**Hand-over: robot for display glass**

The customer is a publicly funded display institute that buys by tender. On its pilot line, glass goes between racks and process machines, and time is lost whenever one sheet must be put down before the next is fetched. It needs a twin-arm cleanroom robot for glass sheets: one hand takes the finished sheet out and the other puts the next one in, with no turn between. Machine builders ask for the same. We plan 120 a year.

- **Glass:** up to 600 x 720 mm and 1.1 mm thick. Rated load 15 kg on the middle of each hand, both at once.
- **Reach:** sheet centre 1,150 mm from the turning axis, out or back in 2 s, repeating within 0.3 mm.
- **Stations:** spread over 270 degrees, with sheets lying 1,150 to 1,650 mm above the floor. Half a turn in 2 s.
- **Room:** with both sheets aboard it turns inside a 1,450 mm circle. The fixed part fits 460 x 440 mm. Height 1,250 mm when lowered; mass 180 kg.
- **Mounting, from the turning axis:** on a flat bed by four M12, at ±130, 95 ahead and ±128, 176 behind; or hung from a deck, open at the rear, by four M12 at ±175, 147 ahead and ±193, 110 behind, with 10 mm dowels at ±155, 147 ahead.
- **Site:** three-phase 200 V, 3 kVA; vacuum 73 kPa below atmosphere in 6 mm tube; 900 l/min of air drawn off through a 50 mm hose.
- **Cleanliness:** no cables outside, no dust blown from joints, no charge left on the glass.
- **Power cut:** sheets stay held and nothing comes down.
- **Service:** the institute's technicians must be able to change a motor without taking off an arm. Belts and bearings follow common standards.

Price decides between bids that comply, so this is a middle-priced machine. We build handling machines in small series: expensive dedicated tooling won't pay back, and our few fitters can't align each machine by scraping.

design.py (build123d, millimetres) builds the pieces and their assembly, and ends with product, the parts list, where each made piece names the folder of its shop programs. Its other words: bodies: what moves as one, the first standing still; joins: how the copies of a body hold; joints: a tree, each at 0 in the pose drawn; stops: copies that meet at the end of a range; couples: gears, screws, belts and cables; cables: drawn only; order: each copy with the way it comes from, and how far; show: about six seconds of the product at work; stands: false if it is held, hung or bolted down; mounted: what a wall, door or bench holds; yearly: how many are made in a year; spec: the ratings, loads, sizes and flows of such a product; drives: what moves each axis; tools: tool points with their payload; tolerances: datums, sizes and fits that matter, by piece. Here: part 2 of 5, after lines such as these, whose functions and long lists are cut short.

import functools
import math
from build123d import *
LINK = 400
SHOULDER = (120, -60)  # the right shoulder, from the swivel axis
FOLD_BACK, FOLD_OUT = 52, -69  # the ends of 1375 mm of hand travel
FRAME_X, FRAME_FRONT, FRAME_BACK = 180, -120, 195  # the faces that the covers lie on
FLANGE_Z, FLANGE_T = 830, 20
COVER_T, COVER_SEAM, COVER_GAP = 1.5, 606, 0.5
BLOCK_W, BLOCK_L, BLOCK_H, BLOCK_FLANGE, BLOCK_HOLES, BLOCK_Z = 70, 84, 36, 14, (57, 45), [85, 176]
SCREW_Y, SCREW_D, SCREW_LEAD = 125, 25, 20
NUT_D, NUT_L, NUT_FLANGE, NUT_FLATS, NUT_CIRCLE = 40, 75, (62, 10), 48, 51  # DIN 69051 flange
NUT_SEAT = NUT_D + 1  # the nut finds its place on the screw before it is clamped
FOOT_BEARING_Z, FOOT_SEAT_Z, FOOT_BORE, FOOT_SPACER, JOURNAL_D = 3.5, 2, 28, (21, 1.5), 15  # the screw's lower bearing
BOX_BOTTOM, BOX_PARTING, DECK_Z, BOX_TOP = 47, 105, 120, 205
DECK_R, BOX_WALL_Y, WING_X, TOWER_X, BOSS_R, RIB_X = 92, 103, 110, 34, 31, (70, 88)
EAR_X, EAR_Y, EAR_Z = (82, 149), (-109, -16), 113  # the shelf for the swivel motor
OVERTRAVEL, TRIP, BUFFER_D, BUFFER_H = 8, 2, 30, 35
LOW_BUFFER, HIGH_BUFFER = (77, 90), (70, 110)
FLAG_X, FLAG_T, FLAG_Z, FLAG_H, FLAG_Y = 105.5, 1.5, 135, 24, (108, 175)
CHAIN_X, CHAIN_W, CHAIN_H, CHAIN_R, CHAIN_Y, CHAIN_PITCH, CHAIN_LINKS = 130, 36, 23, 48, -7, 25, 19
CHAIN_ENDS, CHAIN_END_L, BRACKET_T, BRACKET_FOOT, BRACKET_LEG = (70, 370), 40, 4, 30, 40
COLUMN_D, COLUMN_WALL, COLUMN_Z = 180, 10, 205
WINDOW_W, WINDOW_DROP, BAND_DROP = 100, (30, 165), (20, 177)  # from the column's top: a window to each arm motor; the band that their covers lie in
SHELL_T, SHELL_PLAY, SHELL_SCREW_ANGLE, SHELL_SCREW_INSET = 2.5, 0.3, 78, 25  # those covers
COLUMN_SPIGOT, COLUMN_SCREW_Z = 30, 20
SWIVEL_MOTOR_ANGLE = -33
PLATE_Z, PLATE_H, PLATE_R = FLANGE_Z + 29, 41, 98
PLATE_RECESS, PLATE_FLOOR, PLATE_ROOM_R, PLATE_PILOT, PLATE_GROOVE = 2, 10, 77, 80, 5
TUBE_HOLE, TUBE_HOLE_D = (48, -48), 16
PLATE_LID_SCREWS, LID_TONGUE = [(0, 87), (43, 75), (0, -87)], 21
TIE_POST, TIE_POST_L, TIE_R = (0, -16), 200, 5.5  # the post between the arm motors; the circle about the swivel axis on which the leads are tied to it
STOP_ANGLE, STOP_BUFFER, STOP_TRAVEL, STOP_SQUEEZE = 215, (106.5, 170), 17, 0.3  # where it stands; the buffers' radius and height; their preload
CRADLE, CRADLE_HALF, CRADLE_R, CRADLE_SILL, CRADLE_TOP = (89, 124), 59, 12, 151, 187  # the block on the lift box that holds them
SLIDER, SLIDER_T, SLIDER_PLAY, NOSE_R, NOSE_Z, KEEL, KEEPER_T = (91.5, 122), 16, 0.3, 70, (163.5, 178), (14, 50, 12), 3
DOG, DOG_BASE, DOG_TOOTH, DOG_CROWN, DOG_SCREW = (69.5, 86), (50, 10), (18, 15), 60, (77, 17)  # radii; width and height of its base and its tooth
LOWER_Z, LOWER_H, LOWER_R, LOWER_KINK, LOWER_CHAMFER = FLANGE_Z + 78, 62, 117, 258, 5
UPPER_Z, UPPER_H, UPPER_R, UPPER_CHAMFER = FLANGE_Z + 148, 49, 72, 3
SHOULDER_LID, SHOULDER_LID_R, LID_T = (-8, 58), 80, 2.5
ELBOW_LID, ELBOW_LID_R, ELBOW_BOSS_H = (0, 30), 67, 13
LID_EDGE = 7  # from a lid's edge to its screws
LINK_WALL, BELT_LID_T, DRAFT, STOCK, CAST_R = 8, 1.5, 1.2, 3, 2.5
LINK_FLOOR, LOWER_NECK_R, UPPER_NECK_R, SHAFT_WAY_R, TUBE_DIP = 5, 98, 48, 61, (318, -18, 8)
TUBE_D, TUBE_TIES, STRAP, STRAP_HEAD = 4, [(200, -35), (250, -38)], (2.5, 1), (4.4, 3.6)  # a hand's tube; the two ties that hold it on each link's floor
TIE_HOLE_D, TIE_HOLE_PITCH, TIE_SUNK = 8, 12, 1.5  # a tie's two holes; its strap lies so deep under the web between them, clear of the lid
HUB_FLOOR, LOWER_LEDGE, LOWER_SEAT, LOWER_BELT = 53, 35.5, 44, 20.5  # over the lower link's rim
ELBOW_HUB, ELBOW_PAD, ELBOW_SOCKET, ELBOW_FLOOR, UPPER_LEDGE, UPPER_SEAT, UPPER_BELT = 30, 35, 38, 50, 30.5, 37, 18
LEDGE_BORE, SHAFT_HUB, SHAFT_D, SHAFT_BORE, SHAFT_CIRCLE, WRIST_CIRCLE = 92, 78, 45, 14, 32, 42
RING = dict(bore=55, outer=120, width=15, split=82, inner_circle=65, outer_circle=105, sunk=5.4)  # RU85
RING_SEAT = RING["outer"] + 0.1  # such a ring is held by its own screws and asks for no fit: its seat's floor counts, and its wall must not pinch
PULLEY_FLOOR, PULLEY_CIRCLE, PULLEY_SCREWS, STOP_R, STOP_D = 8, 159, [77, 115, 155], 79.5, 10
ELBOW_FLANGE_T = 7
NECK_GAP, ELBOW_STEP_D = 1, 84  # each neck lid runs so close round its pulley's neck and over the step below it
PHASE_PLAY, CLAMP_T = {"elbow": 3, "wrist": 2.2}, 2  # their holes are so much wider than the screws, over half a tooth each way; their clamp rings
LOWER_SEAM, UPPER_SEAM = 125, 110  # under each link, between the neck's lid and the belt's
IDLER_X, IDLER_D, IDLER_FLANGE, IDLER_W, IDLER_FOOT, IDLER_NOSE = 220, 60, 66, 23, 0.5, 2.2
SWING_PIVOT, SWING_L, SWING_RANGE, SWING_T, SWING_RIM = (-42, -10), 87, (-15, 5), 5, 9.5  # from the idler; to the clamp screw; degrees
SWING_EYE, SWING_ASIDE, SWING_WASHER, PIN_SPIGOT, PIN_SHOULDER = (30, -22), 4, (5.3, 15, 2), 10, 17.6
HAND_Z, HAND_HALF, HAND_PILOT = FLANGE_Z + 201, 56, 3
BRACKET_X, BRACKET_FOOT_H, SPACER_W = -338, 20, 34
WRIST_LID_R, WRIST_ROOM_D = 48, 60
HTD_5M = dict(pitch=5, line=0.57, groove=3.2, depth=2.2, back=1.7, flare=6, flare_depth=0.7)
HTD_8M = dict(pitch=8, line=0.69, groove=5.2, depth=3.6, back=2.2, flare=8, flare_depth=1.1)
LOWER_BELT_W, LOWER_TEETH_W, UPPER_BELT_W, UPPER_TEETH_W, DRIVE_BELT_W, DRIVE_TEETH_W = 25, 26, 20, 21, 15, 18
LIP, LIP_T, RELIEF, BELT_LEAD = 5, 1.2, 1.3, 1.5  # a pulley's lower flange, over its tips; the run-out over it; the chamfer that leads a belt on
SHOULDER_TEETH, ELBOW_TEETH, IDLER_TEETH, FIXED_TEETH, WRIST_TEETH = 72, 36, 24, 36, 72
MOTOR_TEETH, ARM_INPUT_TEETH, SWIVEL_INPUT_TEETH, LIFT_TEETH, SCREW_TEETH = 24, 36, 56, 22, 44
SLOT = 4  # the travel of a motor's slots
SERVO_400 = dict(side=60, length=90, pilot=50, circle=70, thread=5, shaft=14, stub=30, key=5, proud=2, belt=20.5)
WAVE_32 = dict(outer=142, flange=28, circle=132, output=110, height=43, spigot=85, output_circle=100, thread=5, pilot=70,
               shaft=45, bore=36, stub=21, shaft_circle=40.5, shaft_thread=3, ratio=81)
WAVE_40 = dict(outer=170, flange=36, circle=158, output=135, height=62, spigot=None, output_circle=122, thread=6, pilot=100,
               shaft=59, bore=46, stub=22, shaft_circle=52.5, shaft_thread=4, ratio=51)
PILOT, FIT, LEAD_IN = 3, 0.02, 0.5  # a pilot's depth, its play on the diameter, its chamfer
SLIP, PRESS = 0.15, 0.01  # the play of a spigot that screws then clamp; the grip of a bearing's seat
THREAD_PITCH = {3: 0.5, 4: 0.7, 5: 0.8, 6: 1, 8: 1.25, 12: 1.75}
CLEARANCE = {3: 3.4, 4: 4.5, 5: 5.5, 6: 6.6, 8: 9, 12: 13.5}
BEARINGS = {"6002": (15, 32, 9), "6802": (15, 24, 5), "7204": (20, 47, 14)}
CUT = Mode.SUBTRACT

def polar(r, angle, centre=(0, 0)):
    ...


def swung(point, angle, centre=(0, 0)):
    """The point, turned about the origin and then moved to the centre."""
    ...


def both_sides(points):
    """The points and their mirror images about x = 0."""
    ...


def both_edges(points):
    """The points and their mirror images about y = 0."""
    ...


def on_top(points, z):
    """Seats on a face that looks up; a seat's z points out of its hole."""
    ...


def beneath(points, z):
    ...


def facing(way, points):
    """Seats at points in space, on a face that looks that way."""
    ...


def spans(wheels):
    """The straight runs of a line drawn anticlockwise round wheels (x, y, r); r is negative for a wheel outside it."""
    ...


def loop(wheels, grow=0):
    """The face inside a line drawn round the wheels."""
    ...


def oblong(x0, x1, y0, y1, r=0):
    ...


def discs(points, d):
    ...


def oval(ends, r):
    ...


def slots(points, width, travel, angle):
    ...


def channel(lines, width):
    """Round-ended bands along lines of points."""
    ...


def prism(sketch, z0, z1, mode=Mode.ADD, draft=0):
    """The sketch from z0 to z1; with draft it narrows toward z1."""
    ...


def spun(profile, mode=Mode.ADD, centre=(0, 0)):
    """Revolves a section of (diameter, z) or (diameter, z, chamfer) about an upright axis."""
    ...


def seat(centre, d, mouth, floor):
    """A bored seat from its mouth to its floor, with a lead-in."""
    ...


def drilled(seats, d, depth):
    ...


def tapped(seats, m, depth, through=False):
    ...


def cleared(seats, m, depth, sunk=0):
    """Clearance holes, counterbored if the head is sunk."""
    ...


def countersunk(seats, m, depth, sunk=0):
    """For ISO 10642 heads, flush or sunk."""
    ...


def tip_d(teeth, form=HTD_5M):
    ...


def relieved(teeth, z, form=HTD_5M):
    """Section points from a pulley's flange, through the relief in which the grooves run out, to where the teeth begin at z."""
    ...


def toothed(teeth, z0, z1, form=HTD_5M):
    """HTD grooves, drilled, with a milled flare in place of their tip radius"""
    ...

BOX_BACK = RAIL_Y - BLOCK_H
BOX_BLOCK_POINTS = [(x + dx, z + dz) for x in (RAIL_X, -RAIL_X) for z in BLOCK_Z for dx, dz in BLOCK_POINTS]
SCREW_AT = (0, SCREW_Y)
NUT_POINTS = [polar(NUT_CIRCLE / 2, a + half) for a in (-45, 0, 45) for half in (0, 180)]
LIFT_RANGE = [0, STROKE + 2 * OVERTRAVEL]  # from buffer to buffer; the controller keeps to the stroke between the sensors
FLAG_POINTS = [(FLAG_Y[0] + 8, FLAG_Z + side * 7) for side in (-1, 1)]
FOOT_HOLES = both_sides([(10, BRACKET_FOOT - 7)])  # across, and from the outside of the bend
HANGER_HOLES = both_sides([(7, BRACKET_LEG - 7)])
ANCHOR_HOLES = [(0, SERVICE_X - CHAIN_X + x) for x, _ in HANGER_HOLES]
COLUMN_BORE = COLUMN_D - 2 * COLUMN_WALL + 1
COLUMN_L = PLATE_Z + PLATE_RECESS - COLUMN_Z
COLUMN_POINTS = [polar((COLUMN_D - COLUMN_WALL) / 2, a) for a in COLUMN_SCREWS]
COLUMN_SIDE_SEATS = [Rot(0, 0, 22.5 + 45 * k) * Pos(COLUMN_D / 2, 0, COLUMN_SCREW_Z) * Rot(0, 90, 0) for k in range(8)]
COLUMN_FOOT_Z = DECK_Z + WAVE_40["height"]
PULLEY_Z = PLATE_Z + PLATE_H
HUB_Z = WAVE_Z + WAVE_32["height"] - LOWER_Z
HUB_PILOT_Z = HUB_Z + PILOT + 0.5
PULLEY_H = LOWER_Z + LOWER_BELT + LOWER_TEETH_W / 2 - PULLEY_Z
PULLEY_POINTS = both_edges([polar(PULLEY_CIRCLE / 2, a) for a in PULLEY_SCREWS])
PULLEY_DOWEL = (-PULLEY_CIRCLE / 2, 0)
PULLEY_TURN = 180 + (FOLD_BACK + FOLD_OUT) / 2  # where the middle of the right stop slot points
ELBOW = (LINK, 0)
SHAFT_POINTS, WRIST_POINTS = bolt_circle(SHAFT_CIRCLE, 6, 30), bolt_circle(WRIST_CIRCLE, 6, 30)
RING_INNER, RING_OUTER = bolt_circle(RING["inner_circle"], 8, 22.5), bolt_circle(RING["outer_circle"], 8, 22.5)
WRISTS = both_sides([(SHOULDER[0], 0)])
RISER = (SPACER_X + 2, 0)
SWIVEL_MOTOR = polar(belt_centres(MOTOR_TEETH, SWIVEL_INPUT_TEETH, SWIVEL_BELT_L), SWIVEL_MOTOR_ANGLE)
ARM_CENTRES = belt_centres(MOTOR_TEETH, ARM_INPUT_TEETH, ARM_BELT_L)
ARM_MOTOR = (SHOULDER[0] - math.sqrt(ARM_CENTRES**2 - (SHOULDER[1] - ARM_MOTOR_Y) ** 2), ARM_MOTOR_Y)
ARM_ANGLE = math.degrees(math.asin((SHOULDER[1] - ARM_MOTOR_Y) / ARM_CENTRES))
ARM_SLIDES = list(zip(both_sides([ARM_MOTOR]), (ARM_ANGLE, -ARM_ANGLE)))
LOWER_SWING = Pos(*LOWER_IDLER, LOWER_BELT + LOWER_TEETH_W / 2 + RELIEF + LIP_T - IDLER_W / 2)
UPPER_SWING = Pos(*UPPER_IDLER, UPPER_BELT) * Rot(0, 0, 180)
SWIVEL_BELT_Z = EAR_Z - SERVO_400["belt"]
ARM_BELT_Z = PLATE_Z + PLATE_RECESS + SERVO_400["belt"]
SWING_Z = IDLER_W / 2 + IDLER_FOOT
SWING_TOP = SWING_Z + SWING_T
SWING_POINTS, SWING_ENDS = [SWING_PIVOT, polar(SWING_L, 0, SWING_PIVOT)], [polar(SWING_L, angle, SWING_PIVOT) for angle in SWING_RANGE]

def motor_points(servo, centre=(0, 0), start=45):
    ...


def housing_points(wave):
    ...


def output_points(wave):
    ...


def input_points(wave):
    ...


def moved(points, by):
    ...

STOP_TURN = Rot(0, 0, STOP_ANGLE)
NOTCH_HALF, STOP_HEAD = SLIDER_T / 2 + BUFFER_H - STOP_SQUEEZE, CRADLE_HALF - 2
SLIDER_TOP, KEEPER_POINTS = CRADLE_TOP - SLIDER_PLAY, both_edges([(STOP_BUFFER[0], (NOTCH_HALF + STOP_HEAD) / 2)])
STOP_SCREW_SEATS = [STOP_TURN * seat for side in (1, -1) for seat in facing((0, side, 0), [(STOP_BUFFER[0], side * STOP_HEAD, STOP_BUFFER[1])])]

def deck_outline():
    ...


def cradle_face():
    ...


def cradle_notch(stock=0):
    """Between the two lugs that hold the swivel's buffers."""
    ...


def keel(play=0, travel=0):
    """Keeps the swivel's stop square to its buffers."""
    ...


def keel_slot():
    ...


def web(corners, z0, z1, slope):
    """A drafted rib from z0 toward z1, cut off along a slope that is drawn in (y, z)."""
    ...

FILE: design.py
@functools.cache
def lift_box_casting():
    """Walls, ribs and the cradle of the swivel's stop are blended into an oversize deck, and all is then trimmed to the deck's drafted outline."""
    front, back, (r0, r1) = BOX_WALL_Y + 0.5, SCREW_Y + BOSS_R + 10, RIB_X
    low, deck, top = BOX_BOTTOM, DECK_Z + STOCK, BOX_TOP
    ribs = web(oblong(r0, r1, 4, front + 8, 4), BOX_PARTING, low, [(-20, low - 1), (70, low - 1), (-20, BOX_PARTING - 8)])
    gusset = web(oblong(r0, r1, 52, front + 8, 4), BOX_PARTING, top - 10, [(50, deck + 6), (front + 5, top), (50, top)])
    notch = cast_recess(cradle_notch(STOCK), CRADLE_TOP + STOCK, CRADLE_SILL)
    with BuildPart() as envelope:
        for z in (low, top):
            prism(deck_outline(), BOX_PARTING, z, draft=DRAFT)
    with BuildPart() as casting:
        prism(oblong(-FRAME_X, FRAME_X, -FRAME_BACK, FRAME_BACK), BOX_PARTING, deck)
        prism(STOP_TURN * oblong(CRADLE[0], CRADLE[1] + 10, -CRADLE_HALF - 12, CRADLE_HALF + 12, 5), BOX_PARTING, CRADLE_TOP + STOCK, draft=DRAFT)
        prism(oblong(-WING_X - 10, WING_X + 10, front, back, 5), BOX_PARTING, low, draft=DRAFT)
        prism(discs([SCREW_AT], 2 * BOSS_R), BOX_PARTING, low, draft=DRAFT)
        for x0, x1 in ((TOWER_X, WING_X + 10), (-WING_X - 10, -TOWER_X)):
            prism(oblong(x0, x1, front, back, 5), BOX_PARTING, top, draft=DRAFT)
        for rib in (ribs, gusset):
            add([rib, Pos(-r0 - r1, 0, 0) * rib])
        roots = [edge for face in casting.faces() for wire in face.inner_wires() for edge in wire.edges()]
        corners = [edge for edge in casting.edges() if edge.bounding_box().size.Z > 50 and 0 < edge.center().Y - front < 2 and abs(edge.center().X) < r1]
        fillet(roots + corners, CAST_R)
        add(envelope.part, mode=Mode.INTERSECT)
        add(notch, mode=CUT)
        prism(discs([(0, 0)], WAVE_40["pilot"] - 2 * STOCK), deck, BOX_PARTING, CUT, draft=2)
        prism(discs([SCREW_AT], NUT_D - 2 * STOCK), low, BOX_PARTING, CUT, draft=1.5)
        prism(discs([SCREW_AT], NUT_D - 2 * STOCK), deck, BOX_PARTING, CUT, draft=5)
    return casting.part


def deck_face():
    """What is faced on the deck: under the reducer, the nut and the chain's hanger."""
    with BuildSketch() as face:
        add(oblong(0, EAR_X[1] + 10, EAR_Y[0] - 10, 45))
        Circle(WAVE_40["outer"] / 2 + 2)
        add(oblong(1 - TOWER_X, TOWER_X - 1, 0, SCREW_Y + BOSS_R + 10))
    return face.sketch


def rear_faces():
    """What is cut away from behind, and down to which y: for the rail blocks on each side, and for the flag."""
    for x0, x1, y in ((BOSS_R + 2, WING_X + 12, BOX_BACK), (-WING_X - 12, -BOSS_R - 2, BOX_BACK), (FLAG_X, WING_X + 22, BOX_WALL_Y - 2)):
        yield Plane.XZ * oblong(x0, x1, BOX_BOTTOM - 12, BOX_TOP + 12), y


BUFFER_SEAT_Z = FLANGE_Z - BUFFER_H - LIFT_RANGE[1]


def buffer_seats():
    """The notches in the two towers on whose floors the upper buffers land."""
    (x, y), half = HIGH_BUFFER, BUFFER_D / 2 + 6
    with BuildSketch() as seats:
        for side in (-1, 1):
            add(oblong(side * x - half, side * x + half, y - 2 * half, y + 2 * half, 11))
    return seats.sketch


def ear_seat():
    half = SERVO_400["side"] / 2 + SLOT / 2 + 1
    return loop([(SWIVEL_MOTOR[0] + dx, SWIVEL_MOTOR[1] + dy, 7) for dx, dy in ((4 - half, half - 7), (4 - half, -half - 10), (half + 10, -half - 10), (half + 10, half - 7))])


def pilot_slot(centre, angle):
    return slots([centre], SERVO_400["pilot"] + 0.2, SLOT, angle)


def screw_slots(centre, angle, start=45):
    return slots(motor_points(SERVO_400, centre, start), CLEARANCE[5], SLOT, angle)


HANGER_POINTS = [(CHAIN_X + x, CHAIN_Y - y) for x, y in FOOT_HOLES]


def make_lift_box():
    casting = lift_box_casting()
    with BuildPart() as box:
        add(casting)
        prism(deck_face(), DECK_Z, DECK_Z + STOCK + CAST_R, CUT)
        prism(ear_seat(), EAR_Z, DECK_Z, CUT)
        prism(buffer_seats(), BUFFER_SEAT_Z, BOX_TOP, CUT)
        prism(cradle_face(), CRADLE_TOP, CRADLE_TOP + STOCK, CUT)
        prism(cradle_notch(), CRADLE_SILL, CRADLE_TOP, CUT)
        prism(keel_slot(), CRADLE_SILL - KEEL[2] - 0.5, CRADLE_SILL, CUT)
        countersunk(STOP_SCREW_SEATS, 8, CRADLE_HALF - NOTCH_HALF)
        tapped([STOP_TURN * s for s in on_top(KEEPER_POINTS, CRADLE_TOP)], 4, 8.5)
        for sketch, y in rear_faces():
            extrude(Pos(0, y, 0) * sketch, BLOCK_W, dir=(0, 1, 0), mode=CUT)
        seat((0, 0), WAVE_40["pilot"], DECK_Z, BOX_PARTING)
        seat(SCREW_AT, NUT_SEAT, DECK_Z, BOX_BOTTOM)
        for slot in (pilot_slot, screw_slots):
            prism(slot(SWIVEL_MOTOR, SWIVEL_MOTOR_ANGLE), BOX_PARTING, EAR_Z, CUT)
        tapped(on_top(housing_points(WAVE_40), DECK_Z), 6, 11)
        tapped(on_top(moved(NUT_POINTS, SCREW_AT), DECK_Z), 6, 12)
        tapped(on_top(HANGER_POINTS, DECK_Z), 4, 9)
        tapped(facing((0, 1, 0), [(x, BOX_BACK, z) for x, z in BOX_BLOCK_POINTS]), 6, 13)
        tapped(facing((1, 0, 0), [(FLAG_X, y, z) for y, z in FLAG_POINTS]), 3, 8)
    return box.part


def make_limit_flag():
    with BuildPart() as flag:
        prism(oblong(*FLAG_Y, FLAG_Z - FLAG_H / 2, FLAG_Z + FLAG_H / 2, 1), 0, FLAG_T)
        cleared(on_top(FLAG_POINTS, FLAG_T), 3, FLAG_T)
    return flag.part


def chain_bracket(leg_holes, tapped_foot):
    """An angle with its outer corner on the x axis: the foot runs to -y under z = 0, the leg hangs down before y = 0."""
    t = BRACKET_T
    with BuildPart() as bracket:
        with BuildSketch(Plane.YZ) as side:
            Polygon((0, 0), (-BRACKET_FOOT, 0), (-BRACKET_FOOT, -t), (-t, -t), (-t, -BRACKET_LEG), (0, -BRACKET_LEG), align=None)
            for corner, r in (((0, 0, 0), 2 * t), ((-t, -t, 0), t)):
                fillet(side.vertices().sort_by_distance(corner)[0], r)
        extrude(amount=CHAIN_W / 2, both=True)
        drilled(on_top([(x, -y) for x, y in FOOT_HOLES], 0), 4 if tapped_foot else CLEARANCE[4], t)
        tapped(facing((0, 1, 0), [(x, 0, -z) for x, z in leg_holes]), 4, t, through=True)
    return bracket.part


def make_chain_hanger():
    return chain_bracket(HANGER_HOLES, False)


def make_chain_anchor():
    return chain_bracket(ANCHOR_HOLES, True)


# ================================================================ swivel

INPUT_SOCKET, INPUT_RECESS = 3.5, 5


def input_pulley_profile(wave, teeth):
    bore, room, top = wave["bore"] - 1, wave["shaft_circle"] + 2.5 * wave["shaft_thread"], DRIVE_TEETH_W
    return [(room, 0), (tip_d(teeth), 0, BELT_LEAD), (tip_d(teeth), top), (wave["shaft"], top, LEAD_IN), (wave["shaft"], top - INPUT_SOCKET),
            (bore, top - INPUT_SOCKET), (bore, INPUT_RECESS), (room, INPUT_RECESS)]


def input_pulley(wave, teeth):
    with BuildPart() as pulley:
        spun(input_pulley_profile(wave, teeth))
        toothed(teeth, 0, DRIVE_TEETH_W)
        cleared(on_top(input_points(wave), DRIVE_TEETH_W), wave["shaft_thread"], DRIVE_TEETH_W - INPUT_RECESS)
    return pulley.part


def make_swivel_input_pulley():
    return input_pulley(WAVE_40, SWIVEL_INPUT_TEETH)


def make_arm_input_pulley():
    return input_pulley(WAVE_32, ARM_INPUT_TEETH)


def sleeve_d(wave):
    return wave["bore"] - 3


def sleeve_profile(wave, length):
    """Keeps cables off the reducer's fast shaft; its collar lies on z = 0."""
    d = sleeve_d(wave)
    return [(d - 4, -length, LEAD_IN), (d - SLIP, -length, LEAD_IN), (d - SLIP, 0), (d + 2 * COLLAR_W, 0), (d + 2 * COLLAR_W, COLLAR_T), (d - 4, COLLAR_T, 1)]


def sleeve_points(wave):
    return both_edges([(0, (sleeve_d(wave) + COLLAR_W) / 2)])


FOOT_FLOOR, COLLAR_W, COLLAR_T = 12, 9, 2
SWIVEL_SLEEVE = sleeve_profile(WAVE_40, COLUMN_FOOT_Z + FOOT_FLOOR - SWIVEL_BELT_Z + DRIVE_TEETH_W / 2 + 1.5)
ARM_SLEEVE = sleeve_profile(WAVE_32, LOWER_Z + HUB_FLOOR - ARM_BELT_Z + DRIVE_TEETH_W / 2 - 0.5)


def make_swivel_sleeve():
    with BuildPart() as sleeve:
        spun(SWIVEL_SLEEVE)
        cleared(on_top(sleeve_points(WAVE_40), COLLAR_T), 3, COLLAR_T)
    return sleeve.part


def make_arm_sleeve():
    with BuildPart() as sleeve:
        spun(ARM_SLEEVE)
        cleared(on_top(sleeve_points(WAVE_32), COLLAR_T), 3, COLLAR_T)
    return sleeve.part


FOOT_STEP = COLUMN_Z - COLUMN_FOOT_Z
FOOT_TOP, FOOT_ROOM = FOOT_STEP + COLUMN_SPIGOT, 137
FOOT_PILOT = WAVE_40["output"] - FIT + SLIP
COLUMN_FOOT = [(sleeve_d(WAVE_40), 0), (FOOT_PILOT, 0), (FOOT_PILOT, -PILOT, LEAD_IN), (COLUMN_D, -PILOT, LEAD_IN), (COLUMN_D, FOOT_STEP),
               (COLUMN_BORE - SLIP, FOOT_STEP), (COLUMN_BORE - SLIP, FOOT_TOP, 1), (FOOT_ROOM, FOOT_TOP, LEAD_IN), (FOOT_ROOM, FOOT_FLOOR), (sleeve_d(WAVE_40), FOOT_FLOOR, LEAD_IN)]
DOG_TURN, DOG_POINTS = Rot(0, 0, STOP_ANGLE - 180), both_edges([DOG_SCREW])


def slider_outline():
    return oblong(NOSE_R, SLIDER[1], -SLIDER_T / 2, SLIDER_T / 2)


def nose_steps():
    """Over and under the stop's nose, which reaches in between the column's foot and the reducer's screws."""
    return oblong(NOSE_R - 12, SLIDER[0], -SLIDER_T, SLIDER_T, 6.5)


def make_swivel_stop():
    """Slides on the cradle's sill, greased, under its keeper."""
    with BuildPart() as stop:
        prism(slider_outline(), CRADLE_SILL, SLIDER_TOP)
        prism(keel(), CRADLE_SILL - KEEL[2], CRADLE_SILL)
        prism(nose_steps(), CRADLE_SILL, NOSE_Z[0], CUT)
        prism(nose_steps(), NOSE_Z[1], SLIDER_TOP, CUT)
    return stop.part


def make_stop_keeper():
    with BuildPart() as keeper:
        prism(oblong(SLIDER[0] + 2, SLIDER[1] - 2, -STOP_HEAD, STOP_HEAD, 8), 0, KEEPER_T)
        cleared(on_top(KEEPER_POINTS, KEEPER_T), 4, KEEPER_T)
    return keeper.part


def dog_base():
    return oblong(*DOG, FIT - DOG_BASE[0] / 2, DOG_BASE[0] / 2 - FIT, 5)


def dog_tooth():
    """Both flanks are crowned, since they roll on the stop as it gives way."""
    half = DOG_TOOTH[0] / 2
    with BuildSketch() as tooth:
        add(oblong(*DOG, -half - 1, half + 1))
        for centre in both_edges([(DOG[1], DOG_CROWN - half)]):
            add(discs([centre], 2 * DOG_CROWN), mode=Mode.INTERSECT)
    return tooth.sketch


def make_swivel_dog():
    """Its base is let into the column's foot, and bears on the pocket's end with 80 MPa."""
    with BuildPart() as dog:
        prism(dog_base(), 0, DOG_BASE[1])
        prism(dog_tooth(), -DOG_TOOTH[1], 0)
        countersunk(beneath(DOG_POINTS, 0), 6, DOG_BASE[1])
    return dog.part


def dog_pocket():
    return DOG_TURN * oblong(DOG[0], COLUMN_D / 2 + 10, -DOG_BASE[0] / 2, DOG_BASE[0] / 2, 4.5)


def make_column_foot():
    with BuildPart() as foot:
        spun(COLUMN_FOOT)
        cleared(on_top(output_points(WAVE_40), FOOT_FLOOR), 6, FOOT_FLOOR)
        tapped([Pos(0, 0, FOOT_STEP) * s for s in COLUMN_SIDE_SEATS], 6, (COLUMN_D - FOOT_ROOM) / 2 + 1, through=True)
        tapped(on_top(sleeve_points(WAVE_40), FOOT_FLOOR), 3, 6)
        prism(dog_pocket(), -PILOT, DOG_BASE[1] - PILOT, CUT)
        tapped([DOG_TURN * s for s in beneath(DOG_POINTS, DOG_BASE[1] - PILOT)], 6, 11.5)
    return foot.part


COLUMN_SEAT = COLUMN_SPIGOT + 2
BAND_D, BAND_Z = COLUMN_D - 2 * SHELL_T, [COLUMN_L - drop for drop in BAND_DROP]
COLUMN = [(COLUMN_BORE, 0, LEAD_IN), (COLUMN_D, 0), (COLUMN_D, BAND_Z[1]), (BAND_D, BAND_Z[1]), (BAND_D, BAND_Z[0]), (COLUMN_D, BAND_Z[0]),
          (COLUMN_D, COLUMN_L, LEAD_IN), (COLUMN_D - 2 * COLUMN_WALL, COLUMN_L), (COLUMN_D - 2 * COLUMN_WALL, COLUMN_SEAT), (COLUMN_BORE, COLUMN_SEAT)]
COLUMN_SINK, SHELL_SINK = 0.4, 0.2  # the screws' heads lie under the round face
SHELL_H, SHELL_ARC = BAND_Z[0] - BAND_Z[1] - 2 * SHELL_PLAY, 179.5
SHELL_SEATS = [Rot(0, 0, side * SHELL_SCREW_ANGLE) * Pos(COLUMN_D / 2, 0, z) * Rot(0, 90, 0) for side in (1, -1) for z in (SHELL_SCREW_INSET, SHELL_H - SHELL_SCREW_INSET)]
SHELLS = [Pos(0, 0, BAND_Z[1] + SHELL_PLAY) * Rot(0, 0, angle) for angle in (0, 180)]
BAND_SEATS = [shell * s * Pos(0, 0, -SHELL_T) for shell in SHELLS for s in SHELL_SEATS]


def column_window():
    return Plane.YZ * oblong(-WINDOW_W / 2, WINDOW_W / 2, COLUMN_L - WINDOW_DROP[1], COLUMN_L - WINDOW_DROP[0], 10.5)


def make_column():
    """With the lift 200 up, an arm motor is unplugged, let down and taken out through the window on its side."""
    with BuildPart() as column:
        spun(COLUMN)
        extrude(column_window(), COLUMN_D, both=True, mode=CUT)
        tapped(on_top(COLUMN_POINTS, COLUMN_L), 5, 14)
        tapped([s * Pos(0, 0, 0.1) for s in BAND_SEATS], 3, COLUMN_WALL, through=True)
        countersunk([s * Pos(0, 0, 0.1) for s in COLUMN_SIDE_SEATS], 6, COLUMN_WALL + 1, sunk=COLUMN_SINK + 0.1)
    return column.part


def make_column_cover():
    """Half a shell, flush with the column."""
    with BuildPart() as shell:
        with BuildSketch(Plane.XZ.rotated((0, 0, -SHELL_ARC / 2))):
            add(oblong(BAND_D / 2, COLUMN_D / 2, 0, SHELL_H))
        revolve(axis=Axis.Z, revolution_arc=SHELL_ARC)
        countersunk(SHELL_SEATS, 3, SHELL_T + 1, sunk=SHELL_SINK)
    return shell.part


def plate_outline():
    x, y = SHOULDER
    return loop([(-x, y, PLATE_R), (x, y, PLATE_R), (0, 0, PLATE_R + 2)])

def plate_room():
    """The room for the two motor belts."""
    with BuildSketch() as room:
        Circle(PLATE_ROOM_R)
        for motor, shoulder in zip(both_sides([ARM_MOTOR]), both_sides([SHOULDER])):
            add(loop([(*motor, 26), (*shoulder, 33)]))
            add(discs([shoulder], PLATE_PILOT))
        add(tube_grooves(TUBE_HOLE_D + 6))
    return room.sketch


def tube_grooves(width=TUBE_HOLE_D):
    return channel(zip(both_sides([TUBE_HOLE]), both_sides([SHOULDER])), width)


def about_shoulder(points):
    """Points of the right shoulder pulley, and their mirror images, on the swivel plate."""
    return both_sides([swung(point, PULLEY_TURN, SHOULDER) for point in points])


def make_swivel_plate():
    with BuildPart() as plate:
        prism(plate_outline(), 0, PLATE_H)
        prism(plate_room(), PLATE_FLOOR, PLATE_H, CUT)
        prism(tube_grooves(), PLATE_GROOVE, PLATE_FLOOR, CUT)
        seat((0, 0), COLUMN_D + 2 * FIT, 0, PLATE_RECESS)
        for motor, angle in ARM_SLIDES:
            prism(pilot_slot(motor, angle), 0, PLATE_FLOOR, CUT)
            prism(screw_slots(motor, angle, start=angle), 0, PLATE_FLOOR, CUT)
        drilled(on_top(both_sides([TUBE_HOLE]), PLATE_GROOVE), TUBE_HOLE_D - 2, PLATE_GROOVE)
        cleared(on_top(COLUMN_POINTS, PLATE_H), 5, PLATE_H, sunk=PLATE_H - PLATE_FLOOR)
        tapped(on_top(about_shoulder(PULLEY_POINTS), PLATE_H), 6, 16)
        drilled(on_top(about_shoulder([PULLEY_DOWEL]), PLATE_H), 6, 10)
        tapped(on_top(both_sides(PLATE_LID_SCREWS), PLATE_H), 3, 7)
        tapped(beneath([TIE_POST], PLATE_RECESS), 5, PLATE_FLOOR - PLATE_RECESS, through=True)
    return plate.part


def make_swivel_lid():
    """Its tongue passes between the two pulleys, so that it slides out to the rear with the arms on."""
    with BuildPart() as lid:
        prism(discs([(0, 0)], 2 * PLATE_R - 4), 0, BELT_LID_T)
        prism(channel([[(x, y), (x, -2 * PLATE_R)] for x, y in both_sides([SHOULDER])], 2 * (SHOULDER[0] - LID_TONGUE)), 0, BELT_LID_T, CUT)
        cleared(on_top(both_sides(PLATE_LID_SCREWS), BELT_LID_T), 3, BELT_LID_T)
    return lid.part


# ================================================================ arms

PULLEY_SUNK, STOP_DEPTH, STOP_L = 20, 9, 35
# One screw of each arm motor lies under the fixed pulley. With the shoulder lid off and the link 23.5 degrees ahead of the shoulders, a key reaches it
# through both; the other three lie clear of the link, under the swivel lid.
KEY_WAY_D, KEY_WAY_R, LINK_KEY_ANGLE = 9, ARM_CENTRES - SERVO_400["circle"] / 2, 162
PULLEY_KEY_WAYS, LINK_KEY_WAYS = (both_edges([polar(KEY_WAY_R, angle)]) for angle in (180 + ARM_ANGLE - PULLEY_TURN, LINK_KEY_ANGLE))
SHOULDER_STEP, SHOULDER_RIM, SHOULDER_TIPS = LOWER_Z - BELT_LID_T - NECK_GAP - PULLEY_Z, PULLEY_H - LOWER_TEETH_W, tip_d(SHOULDER_TEETH, HTD_8M)
SHOULDER_PULLEY = [(WAVE_32["pilot"], -PILOT), (PLATE_PILOT - FIT, -PILOT, LEAD_IN), (PLATE_PILOT - FIT, 0), (2 * PLATE_R, 0), (2 * PLATE_R, SHOULDER_STEP),
                   (SHOULDER_TIPS + LIP, SHOULDER_STEP), *relieved(SHOULDER_TEETH, SHOULDER_RIM, HTD_8M), (SHOULDER_TIPS, PULLEY_H, BELT_LEAD),
                   (WAVE_32["outer"] + 2, PULLEY_H, 1), (WAVE_32["outer"] + 2, PULLEY_FLOOR), (WAVE_32["pilot"], PULLEY_FLOOR, LEAD_IN)]


def arc_slot(centre, r, start, end, width):
    with BuildSketch() as slot:
        with BuildLine(mode=Mode.PRIVATE) as line:
            CenterArc(centre, r, start, end - start)
        SlotArc(line.edges()[0], width)
    return slot.sketch


def stop_slot():
    half = (FOLD_BACK - FOLD_OUT) / 2 + 1
    return arc_slot((0, 0), STOP_R, -half, half, STOP_D + 1)


def make_shoulder_pulley():
    with BuildPart() as pulley:
        spun(SHOULDER_PULLEY)
        toothed(SHOULDER_TEETH, SHOULDER_RIM, PULLEY_H, HTD_8M)
        drilled(on_top(PULLEY_KEY_WAYS, PULLEY_H), KEY_WAY_D, PULLEY_H)
        prism(stop_slot(), PULLEY_H - STOP_DEPTH, PULLEY_H, CUT)
        cleared(on_top(PULLEY_POINTS, PULLEY_H), 6, PULLEY_H, sunk=PULLEY_SUNK)
        tapped(on_top(housing_points(WAVE_32), PULLEY_FLOOR), WAVE_32["thread"], PULLEY_FLOOR, through=True)
        drilled(beneath([PULLEY_DOWEL], 0), 6, 10)
    return pulley.part


def lower_wheels(inset=0, kink_r=10):
    y = LOWER_R - inset - kink_r
    return [(0, 0, LOWER_R - inset), (LOWER_KINK - inset / 4, -y, kink_r), (LINK, 0, UPPER_R - inset), (LOWER_KINK - inset / 4, y, kink_r)]


def upper_wheels(inset=0):
    return [(0, 0, UPPER_R - inset), (LINK, 0, UPPER_R - inset)]


def floor_openings(neck_r, swing):
    """Round the fixed pulley; the hatch through which the idler goes in; and the way for the next shaft, with a point in which the tube dips under it."""
    (pivot, clamp), end, boss = SWING_POINTS, SWING_ENDS[0], IDLER_BOSS_D / 2 + 3
    wheel = (0, -SWING_ASIDE, IDLER_FLANGE / 2 + 2)
    hatch = loop([(*pivot, boss), wheel, (end[0], end[1] - SWING_ASIDE, SWING_RIM + 2), (*clamp, boss), wheel])
    return discs([(0, 0)], 2 * neck_r), Pos(0, 0, -swing.position.Z) * swing * hatch, loop([TUBE_DIP, (*ELBOW, SHAFT_WAY_R)])


def link_room(outline, ceiling, bosses, ledges, openings):
    """The core that forms a link's inside. It stands on the openings in the floor; bosses (sketch, z of the underside) hang from its ceiling,
    and those at the heights of the ledges run into its walls."""
    with BuildPart() as room:
        prism(outline, LINK_FLOOR, ceiling, draft=DRAFT + 0.5)
        for sketch, z in bosses:
            prism(sketch, ceiling, z, CUT, draft=2)
        for z in (LINK_FLOOR, ceiling, *ledges):
            fillet(next(face for face in room.faces().filter_by(Plane.XY) if abs(face.center().Z - z) < 0.01).edges(), CAST_R)
        for sketch in openings:
            prism(sketch, LINK_FLOOR, -STOCK, draft=2)
    return room.part


def link_shell(outline, top, size):
    with BuildPart() as shell:
        prism(outline, -STOCK, top, draft=DRAFT)
        chamfer(shell.faces().sort_by(Axis.Z)[-1].edges(), size)
    return shell.part


def cast_recess(sketch, top, floor):
    """The sand that forms a recess, which is machined to that floor later."""
    with BuildPart() as sand:
        prism(sketch, top, floor + STOCK, draft=3)
        fillet(sand.faces().sort_by(Axis.Z)[0].edges(), 3)
    return sand.part


def ring_seat(top, floor, ledge):
    seat(ELBOW, RING_SEAT, top, floor)
    drilled(on_top([ELBOW], floor), LEDGE_BORE, floor)
    tapped(on_top(moved(RING_OUTER, ELBOW), floor), 5, floor - ledge, through=True)


def lid_points(ends, r, angle):
    """Screws round an oval lid: two at its sides and, at each end, two at that angle or one on the axis."""
    r -= LID_EDGE
    side = sum(ends) / 2 if angle else ends[0]
    return both_edges([polar(r, 180 - angle, (ends[0], 0)) if angle else (ends[0] - r, 0), (side, r), polar(r, angle, (ends[1], 0))])


SHOULDER_LID_POINTS, ELBOW_LID_POINTS = lid_points(SHOULDER_LID, SHOULDER_LID_R, 39), lid_points(ELBOW_LID, ELBOW_LID_R, 0)
RIM = LINK_WALL / 2 + 0.5  # from a link's side to its lid screws
TAPER = [Vector(end) for end in spans(lower_wheels(RIM))[2][:2]]
LOWER_NECK_POINTS = both_edges([polar(LOWER_R - RIM, 150), (0, LOWER_R - RIM), (LOWER_SEAM - 15, LOWER_R - RIM)])
LOWER_RIM_POINTS = both_edges([*[(LOWER_SEAM + 15 + 55 * k, LOWER_R - RIM) for k in range(3)], polar(UPPER_R - RIM, 60, ELBOW),
                               *[tuple(TAPER[0] + (TAPER[1] - TAPER[0]) * k / 3)[:2] for k in (1, 2)]])
UPPER_NECK_POINTS = both_edges([*[polar(UPPER_R - RIM, angle) for angle in (105, 135, 165)], (20, UPPER_R - RIM), (UPPER_SEAM - 15, UPPER_R - RIM)])
UPPER_RIM_POINTS = both_edges([*[(UPPER_SEAM + 15 + 60 * k, UPPER_R - RIM) for k in range(5)], polar(UPPER_R - RIM, 50, ELBOW)])
HUB_ROOM_R, ELBOW_ROOM_R, HUB_PAD_R, ELBOW_HUB_D, IDLER_BOSS_D = 57, 52, 88, 70, 26
HUB_WINDOW, ELBOW_WINDOW, WINDOW_R = (70, 104), (48, 70), 10  # the tube's ways down into the links
TOOLING_HOLE = polar(66.5, 192, ELBOW)  # through it and the two ways for the key the lower link is bolted to its fixture; it is plugged
LOWER_BOSSES, UPPER_BOSSES = ([tuple((swing * Pos(*at)).position)[:2] for at in SWING_POINTS] for swing in (LOWER_SWING, UPPER_SWING))
LOWER_BOSS_Z, UPPER_BOSS_Z = (swing.position.Z + SWING_TOP for swing in (LOWER_SWING, UPPER_SWING))


def idler_bosses(points, z):
    drilled(on_top(points, z), IDLER_BOSS_D + 2, STOCK)
    tapped(beneath(points, z), 5, 8.5)


TUBE_Z = LINK_FLOOR + TUBE_D / 2 + 0.1
TIE_HOLES = [(x, y + side * TIE_HOLE_PITCH / 2) for x, y in TUBE_TIES for side in (1, -1)]


def tie_recesses():
    return channel(zip(TIE_HOLES[::2], TIE_HOLES[1::2]), TIE_HOLE_D + 2)


def tie_holes():
    """Each tie is threaded round the tube from below, and its head lies in one of its holes."""
    prism(tie_recesses(), 0, TIE_SUNK, CUT)
    drilled(beneath(TIE_HOLES, 0), TIE_HOLE_D, LINK_FLOOR)


@functools.cache
def lower_link_room():
    bosses = [(oval(SHOULDER_LID, HUB_PAD_R), HUB_Z - STOCK), (discs([ELBOW], 2 * UPPER_R + 8), LOWER_LEDGE),
              *[(discs([at], IDLER_BOSS_D), LOWER_BOSS_Z - STOCK) for at in LOWER_BOSSES]]
    return link_room(loop(lower_wheels(LINK_WALL, 20)), LOWER_H - LINK_WALL + 1, bosses, [LOWER_LEDGE], floor_openings(LOWER_NECK_R, LOWER_SWING))


@functools.cache
def lower_link_pattern():
    top = LOWER_H + STOCK
    shell = link_shell(loop(lower_wheels()), top, LOWER_CHAMFER + STOCK)
    sand = [cast_recess(oval(SHOULDER_LID, HUB_ROOM_R - STOCK), top, HUB_FLOOR), cast_recess(discs([ELBOW], RING["outer"] - 2 * STOCK), top, LOWER_SEAT)]
    with BuildPart() as pattern:
        add(shell)
        add(sand, mode=CUT)
    return pattern.part


def hub_face():
    return discs([(0, 0)], WAVE_32["output"] + 6)


def make_lower_link():
    pattern, core = lower_link_pattern(), lower_link_room()
    with BuildPart() as link:
        add(pattern)
        add(core, mode=CUT)
        prism(oblong(-2 * LOWER_R, 2 * LINK, -2 * LOWER_R, 2 * LOWER_R), 0, LOWER_H, Mode.INTERSECT)
        prism(hub_face(), HUB_Z - STOCK, HUB_Z, CUT)
        idler_bosses(LOWER_BOSSES, LOWER_BOSS_Z)
        seat((0, 0), WAVE_32["spigot"], HUB_Z, HUB_PILOT_Z)
        prism(oval(SHOULDER_LID, HUB_ROOM_R), HUB_FLOOR, LOWER_H, CUT)
        prism(oval(HUB_WINDOW, WINDOW_R), HUB_Z - STOCK, HUB_FLOOR, CUT)
        seat((0, 0), sleeve_d(WAVE_32), HUB_FLOOR, HUB_PILOT_Z)
        ring_seat(LOWER_H, LOWER_SEAT, LOWER_LEDGE)
        cleared(on_top(output_points(WAVE_32), HUB_FLOOR), WAVE_32["thread"], HUB_FLOOR - HUB_Z)
        tapped(on_top(sleeve_points(WAVE_32), HUB_FLOOR), 3, HUB_FLOOR - HUB_PILOT_Z, through=True)
        drilled(on_top([(-STOP_R, 0)], LOWER_H), STOP_D, LOWER_H - HUB_Z + STOCK)
        drilled(on_top(LINK_KEY_WAYS, LOWER_H), KEY_WAY_D, LOWER_H - HUB_Z + STOCK)
        drilled(on_top([TOOLING_HOLE], LOWER_H), 6 - THREAD_PITCH[6], LOWER_H - LOWER_LEDGE)
        tapped(on_top([TOOLING_HOLE], LOWER_H), 6, 8)
        tapped(on_top(SHOULDER_LID_POINTS, LOWER_H), 3, 8)
        tapped(beneath(LOWER_NECK_POINTS + LOWER_RIM_POINTS, 0), 3, 8)
        tie_holes()
    return link.part


UPPER_TOP = UPPER_H + ELBOW_BOSS_H


@functools.cache
def upper_link_room():
    bosses = [(oval(ELBOW_LID, UPPER_R + 4), ELBOW_PAD), (discs([(0, 0)], ELBOW_HUB_D), ELBOW_HUB - STOCK), (discs([ELBOW], 2 * UPPER_R + 8), UPPER_LEDGE),
              *[(discs([at], IDLER_BOSS_D), UPPER_BOSS_Z - STOCK) for at in UPPER_BOSSES]]
    return link_room(loop(upper_wheels(LINK_WALL)), UPPER_H - LINK_WALL + 1, bosses, [UPPER_LEDGE, ELBOW_PAD], floor_openings(UPPER_NECK_R, UPPER_SWING))


@functools.cache
def upper_link_pattern():
    top = UPPER_TOP + STOCK
    shell = link_shell(loop(upper_wheels()), UPPER_H, UPPER_CHAMFER)
    sand = [cast_recess(oval(ELBOW_LID, ELBOW_ROOM_R - STOCK), top, ELBOW_FLOOR), cast_recess(discs([ELBOW], RING["outer"] - 2 * STOCK), UPPER_H, UPPER_SEAT)]
    with BuildPart() as pattern:
        add(shell)
        prism(oval(ELBOW_LID, ELBOW_LID_R + 0.5), UPPER_H, top, draft=DRAFT)
        add(sand, mode=CUT)
    return pattern.part


def make_upper_link():
    pattern, core = upper_link_pattern(), upper_link_room()
    with BuildPart() as link:
        add(pattern)
        add(core, mode=CUT)
        prism(oblong(-2 * UPPER_R, 2 * LINK, -2 * UPPER_R, 2 * UPPER_R), 0, UPPER_TOP, Mode.INTERSECT)
        drilled(on_top([(0, 0)], ELBOW_HUB), ELBOW_HUB_D + 2, STOCK)
        idler_bosses(UPPER_BOSSES, UPPER_BOSS_Z)
        seat((0, 0), SHAFT_D, ELBOW_HUB, ELBOW_SOCKET)
        prism(oval(ELBOW_LID, ELBOW_ROOM_R), ELBOW_FLOOR, UPPER_TOP, CUT)
        prism(oval(ELBOW_WINDOW, WINDOW_R), ELBOW_HUB, ELBOW_FLOOR, CUT)
        drilled(on_top([(0, 0)], ELBOW_FLOOR), SHAFT_BORE, ELBOW_FLOOR)
        ring_seat(UPPER_H, UPPER_SEAT, UPPER_LEDGE)
        drilled(on_top(SHAFT_POINTS, ELBOW_FLOOR), 6 + PHASE_PLAY["elbow"], ELBOW_FLOOR - ELBOW_SOCKET)
        tapped(on_top(ELBOW_LID_POINTS, UPPER_TOP), 3, 8)
        tapped(beneath(UPPER_NECK_POINTS + UPPER_RIM_POINTS, 0), 3, 8)
        tie_holes()
    return link.part


def neck_lid(wheels, seam, tips, points):
    """Closes a link from below; the gap round the fixed pulley's neck turns outward over its step, and air is drawn in through it."""
    with BuildPart() as lid:
        prism(loop(wheels, -0.5), 0, BELT_LID_T)
        prism(oblong(seam - COVER_GAP, 2 * LINK, -LINK, LINK), 0, BELT_LID_T, CUT)
        drilled(on_top([(0, 0)], BELT_LID_T), tips + LIP + 2 * NECK_GAP, BELT_LID_T)
        cleared(on_top(points, BELT_LID_T), 3, BELT_LID_T)
    return lid.part


def belt_lid(wheels, seam, points):
    """Shuts the hatch and the shaft's way against dust; it comes off with the arm in place, for the idler and the tube."""
    with BuildPart() as lid:
        prism(loop(wheels, -0.5), 0, BELT_LID_T)
        prism(oblong(-LINK, seam, -LINK, LINK), 0, BELT_LID_T, CUT)
        cleared(on_top(points, BELT_LID_T), 3, BELT_LID_T)
    return lid.part


def make_lower_neck_lid():
    return neck_lid(lower_wheels(), LOWER_SEAM, SHOULDER_TIPS, LOWER_NECK_POINTS)


def make_lower_belt_lid():
    return belt_lid(lower_wheels(), LOWER_SEAM, LOWER_RIM_POINTS)


def make_upper_neck_lid():
    return neck_lid(upper_wheels(), UPPER_SEAM, tip_d(FIXED_TEETH), UPPER_NECK_POINTS)


def make_upper_belt_lid():
    return belt_lid(upper_wheels(), UPPER_SEAM, UPPER_RIM_POINTS)


def joint_lid(ends, r, points):
    with BuildPart() as lid:
        prism(oval(ends, r), 0, LID_T)
        countersunk(on_top(points, LID_T), 3, LID_T)
    return lid.part


def make_shoulder_lid():
    return joint_lid(SHOULDER_LID, SHOULDER_LID_R, SHOULDER_LID_POINTS)


def make_elbow_lid():
    return joint_lid(ELBOW_LID, ELBOW_LID_R, ELBOW_LID_POINTS)


# The two shafts and the fixed pulley have z = 0 on the face that meets their cross-roller ring.
ELBOW_RIM, ELBOW_TOP = LOWER_BELT + LOWER_TEETH_W / 2 - LOWER_SEAT, UPPER_Z + ELBOW_SOCKET - LOWER_Z - LOWER_SEAT
WRIST_RIM, WRIST_TOP = UPPER_BELT + UPPER_TEETH_W / 2 - UPPER_SEAT, HAND_Z + HAND_PILOT - UPPER_Z - UPPER_SEAT
ELBOW_TOOTHING = (ELBOW_TEETH, ELBOW_RIM - LOWER_TEETH_W, ELBOW_RIM, HTD_8M)
WRIST_TOOTHING = (WRIST_TEETH, WRIST_RIM - UPPER_TEETH_W, WRIST_RIM, HTD_5M)
ELBOW_BOTTOM = ELBOW_RIM - LOWER_TEETH_W - RELIEF - LIP_T
SHAFT_GRIP = 20  # under the heads of the screws into the inner ring
ELBOW_RECESS = 78  # the room under the elbow shaft for the tube's coil


def shaft_profile(teeth, start, rim, form, recess, upper):
    bottom, tips = start - RELIEF - LIP_T, tip_d(teeth, form)
    return [(SHAFT_BORE, -SHAFT_GRIP - 2, 2), (recess, -SHAFT_GRIP - 2), (recess, bottom, LEAD_IN), (tips + LIP, bottom), *relieved(teeth, start, form),
            (tips, rim, BELT_LEAD), (SHAFT_HUB, rim), (SHAFT_HUB, 0), (RING["bore"] - FIT, 0), *upper]


ELBOW_SHAFT = shaft_profile(*ELBOW_TOOTHING, ELBOW_RECESS, [(RING["bore"] - FIT, RING["width"] - 1, LEAD_IN), (SHAFT_D - SLIP, RING["width"] - 1),
                                                            (SHAFT_D - SLIP, ELBOW_TOP, LEAD_IN), (SHAFT_BORE, ELBOW_TOP, LEAD_IN)])
WRIST_SHAFT = shaft_profile(*WRIST_TOOTHING, 96, [(RING["bore"] - FIT, WRIST_TOP, LEAD_IN), (SHAFT_BORE, WRIST_TOP, LEAD_IN)])


def clamp_ring(d, bore, points, m):
    """Lies under the screws' heads and covers the wide holes in which a joint is turned to its phase."""
    with BuildPart() as ring:
        prism(discs([(0, 0)], d), 0, CLAMP_T)
        drilled(on_top([(0, 0)], CLAMP_T), bore, CLAMP_T)
        cleared(on_top(points, CLAMP_T), m, CLAMP_T)
    return ring.part


def make_elbow_clamp_ring():
    return clamp_ring(SHAFT_D + 1, SHAFT_BORE + 3, SHAFT_POINTS, 6)


def make_wrist_clamp_ring():
    return clamp_ring(WRIST_ROOM_D - 3, 2 * SHAFT_BORE, WRIST_POINTS, 6)


def make_elbow_shaft():
    with BuildPart() as shaft:
        spun(ELBOW_SHAFT)
        toothed(*ELBOW_TOOTHING)
        cleared(beneath(RING_INNER, ELBOW_BOTTOM), 5, -ELBOW_BOTTOM, sunk=-ELBOW_BOTTOM - SHAFT_GRIP)
        tapped(on_top(SHAFT_POINTS, ELBOW_TOP), 6, 13)
    return shaft.part


def make_wrist_shaft():
    with BuildPart() as shaft:
        spun(WRIST_SHAFT)
        toothed(*WRIST_TOOTHING)
        cleared(on_top(RING_INNER, 0), 5, SHAFT_GRIP + 2)
        tapped(on_top(WRIST_POINTS, WRIST_TOP), 6, 15)
    return shaft.part


FIXED_TOP = UPPER_Z + UPPER_BELT + UPPER_TEETH_W / 2 - LOWER_Z - LOWER_SEAT - RING["width"]
ELBOW_STEP = UPPER_Z - BELT_LID_T - NECK_GAP - LOWER_Z - LOWER_SEAT - RING["width"]
ELBOW_PULLEY = [(SHAFT_D + 1, 1, LEAD_IN), (RING["split"] + 6, 1), (RING["split"] + 6, 0), (RING["outer"] - SLIP, 0, LEAD_IN), (RING["outer"] - SLIP, ELBOW_FLANGE_T, LEAD_IN),
                (ELBOW_STEP_D, ELBOW_FLANGE_T), (ELBOW_STEP_D, ELBOW_STEP), (tip_d(FIXED_TEETH) + LIP, ELBOW_STEP), *relieved(FIXED_TEETH, FIXED_TOP - UPPER_TEETH_W),
                (tip_d(FIXED_TEETH), FIXED_TOP, BELT_LEAD), (SHAFT_D + 1, FIXED_TOP, LEAD_IN)]


def make_elbow_pulley():
    with BuildPart() as pulley:
        spun(ELBOW_PULLEY)
        toothed(FIXED_TEETH, FIXED_TOP - UPPER_TEETH_W, FIXED_TOP)
        countersunk(on_top(RING_OUTER, ELBOW_FLANGE_T), 5, ELBOW_FLANGE_T)
    return pulley.part


def idler_bore():
    """Section points down through the seats of an idler's two bearings."""
    (_, outer, width), end = BEARINGS["6802"], IDLER_W / 2
    upper = [(outer - PRESS, end, 0.3), (outer - PRESS, end - width), (outer - 2, end - width)]
    return upper + [(d, -z, *rest) for d, z, *rest in reversed(upper)]


IDLER_LIP = IDLER_W / 2 - 1
IDLER = [(IDLER_FLANGE, -IDLER_W / 2), (IDLER_FLANGE, -IDLER_LIP), (IDLER_D, -IDLER_LIP), (IDLER_D, IDLER_LIP), (IDLER_FLANGE, IDLER_LIP),
         (IDLER_FLANGE, IDLER_W / 2), *idler_bore()]
IDLER_TIPS, IDLER_RIM, IDLER_RECESS = tip_d(IDLER_TEETH, HTD_8M), RELIEF + LIP_T - IDLER_W / 2, 34
IDLER_TOOTHING = (IDLER_TEETH, IDLER_RIM, IDLER_RIM + LOWER_TEETH_W, HTD_8M)
TOOTHED_IDLER = [(IDLER_TIPS + LIP, -IDLER_W / 2), *relieved(IDLER_TEETH, IDLER_RIM, HTD_8M), (IDLER_TIPS, IDLER_RIM + LOWER_TEETH_W),
                 (IDLER_RECESS, IDLER_RIM + LOWER_TEETH_W, LEAD_IN), (IDLER_RECESS, IDLER_W / 2), *idler_bore()]


def make_idler():
    with BuildPart() as idler:
        spun(IDLER)
    return idler.part


def make_toothed_idler():
    """Runs with its flange on top, since the belt's two pulleys have theirs below."""
    with BuildPart() as idler:
        spun(TOOTHED_IDLER)
        toothed(*IDLER_TOOTHING)
    return idler.part


IDLER_END, CLIP_GROOVE, CLIP_D = -IDLER_W / 2 - IDLER_NOSE, (-IDLER_W / 2 - 1.1, -IDLER_W / 2), JOURNAL_D - 0.7  # for a DIN 471 circlip
PIN_TOP = SWING_TOP - 0.5
IDLER_PIN = [(0, IDLER_END), (JOURNAL_D, IDLER_END, 0.3), (JOURNAL_D, CLIP_GROOVE[0]), *[(CLIP_D, z) for z in CLIP_GROOVE], (JOURNAL_D, CLIP_GROOVE[1]),
             (JOURNAL_D, IDLER_W / 2), (PIN_SHOULDER, IDLER_W / 2), (PIN_SHOULDER, SWING_Z), (PIN_SPIGOT - FIT, SWING_Z), (PIN_SPIGOT - FIT, PIN_TOP, LEAD_IN), (0, PIN_TOP)]


def make_idler_pin():
    """Its spigot lies in the arm's reamed hole, and a screw draws its shoulder up: that holds 19 N m of tipping against the belt's 8."""
    with BuildPart() as pin:
        spun(IDLER_PIN)
        tapped(on_top([(0, 0)], PIN_TOP), 6, 16)
    return pin.part


def make_idler_arm():
    """Drawn round by a spring balance in its eye until the belt has its tension, and then clamped: the slot's screw holds 900 N against the belt's 250."""
    with BuildPart() as arm:
        prism(loop([(*SWING_PIVOT, SWING_RIM), *[(*end, SWING_RIM) for end in SWING_ENDS], (0, 0, PIN_SHOULDER - 3)]), 0, SWING_T)
        prism(arc_slot(SWING_PIVOT, SWING_L, *SWING_RANGE, CLEARANCE[5]), 0, SWING_T, CUT)
        cleared(on_top([SWING_PIVOT], SWING_T), 5, SWING_T)
        drilled(on_top([SWING_EYE], SWING_T), CLEARANCE[6], SWING_T)
        drilled(on_top([(0, 0)], SWING_T), PIN_SPIGOT, SWING_T)
    return arm.part


# ================================================================ hands

FOOT_ROOM_Z, BLOCK_ROOM_Z, TUBE_WAY = 10, 15, (10, 13.5)  # floors under the wrist screws; the tube's channel, wide and floor


def wrist_joint(centre, floor, top):
    seat(centre, RING["bore"], 0, HAND_PILOT)
    drilled(on_top([centre], top), WRIST_ROOM_D, top - floor)
    drilled(on_top([centre], floor), SHAFT_BORE, floor)
    drilled(on_top(moved(WRIST_POINTS, centre), floor), 6 + PHASE_PLAY["wrist"], floor)


def foot_outline():
    return oblong(BRACKET_X, WRISTS[1][0] + HAND_HALF, -HAND_HALF, HAND_HALF)


def tube_way():
    return channel([[RISER, WRISTS[1]]], TUBE_WAY[0])


WRIST_LID_Z = BRACKET_FOOT_H - BELT_LID_T


def wrist_lid_outline(grow=0):
    with BuildSketch() as outline:
        add(discs([WRISTS[1]], 2 * (WRIST_LID_R + grow)))
        add(oblong(BRACKET_X + SPACER_W + COVER_GAP - grow, WRISTS[1][0], -18 - grow, 18 + grow, 5 + grow))
    return outline.sketch
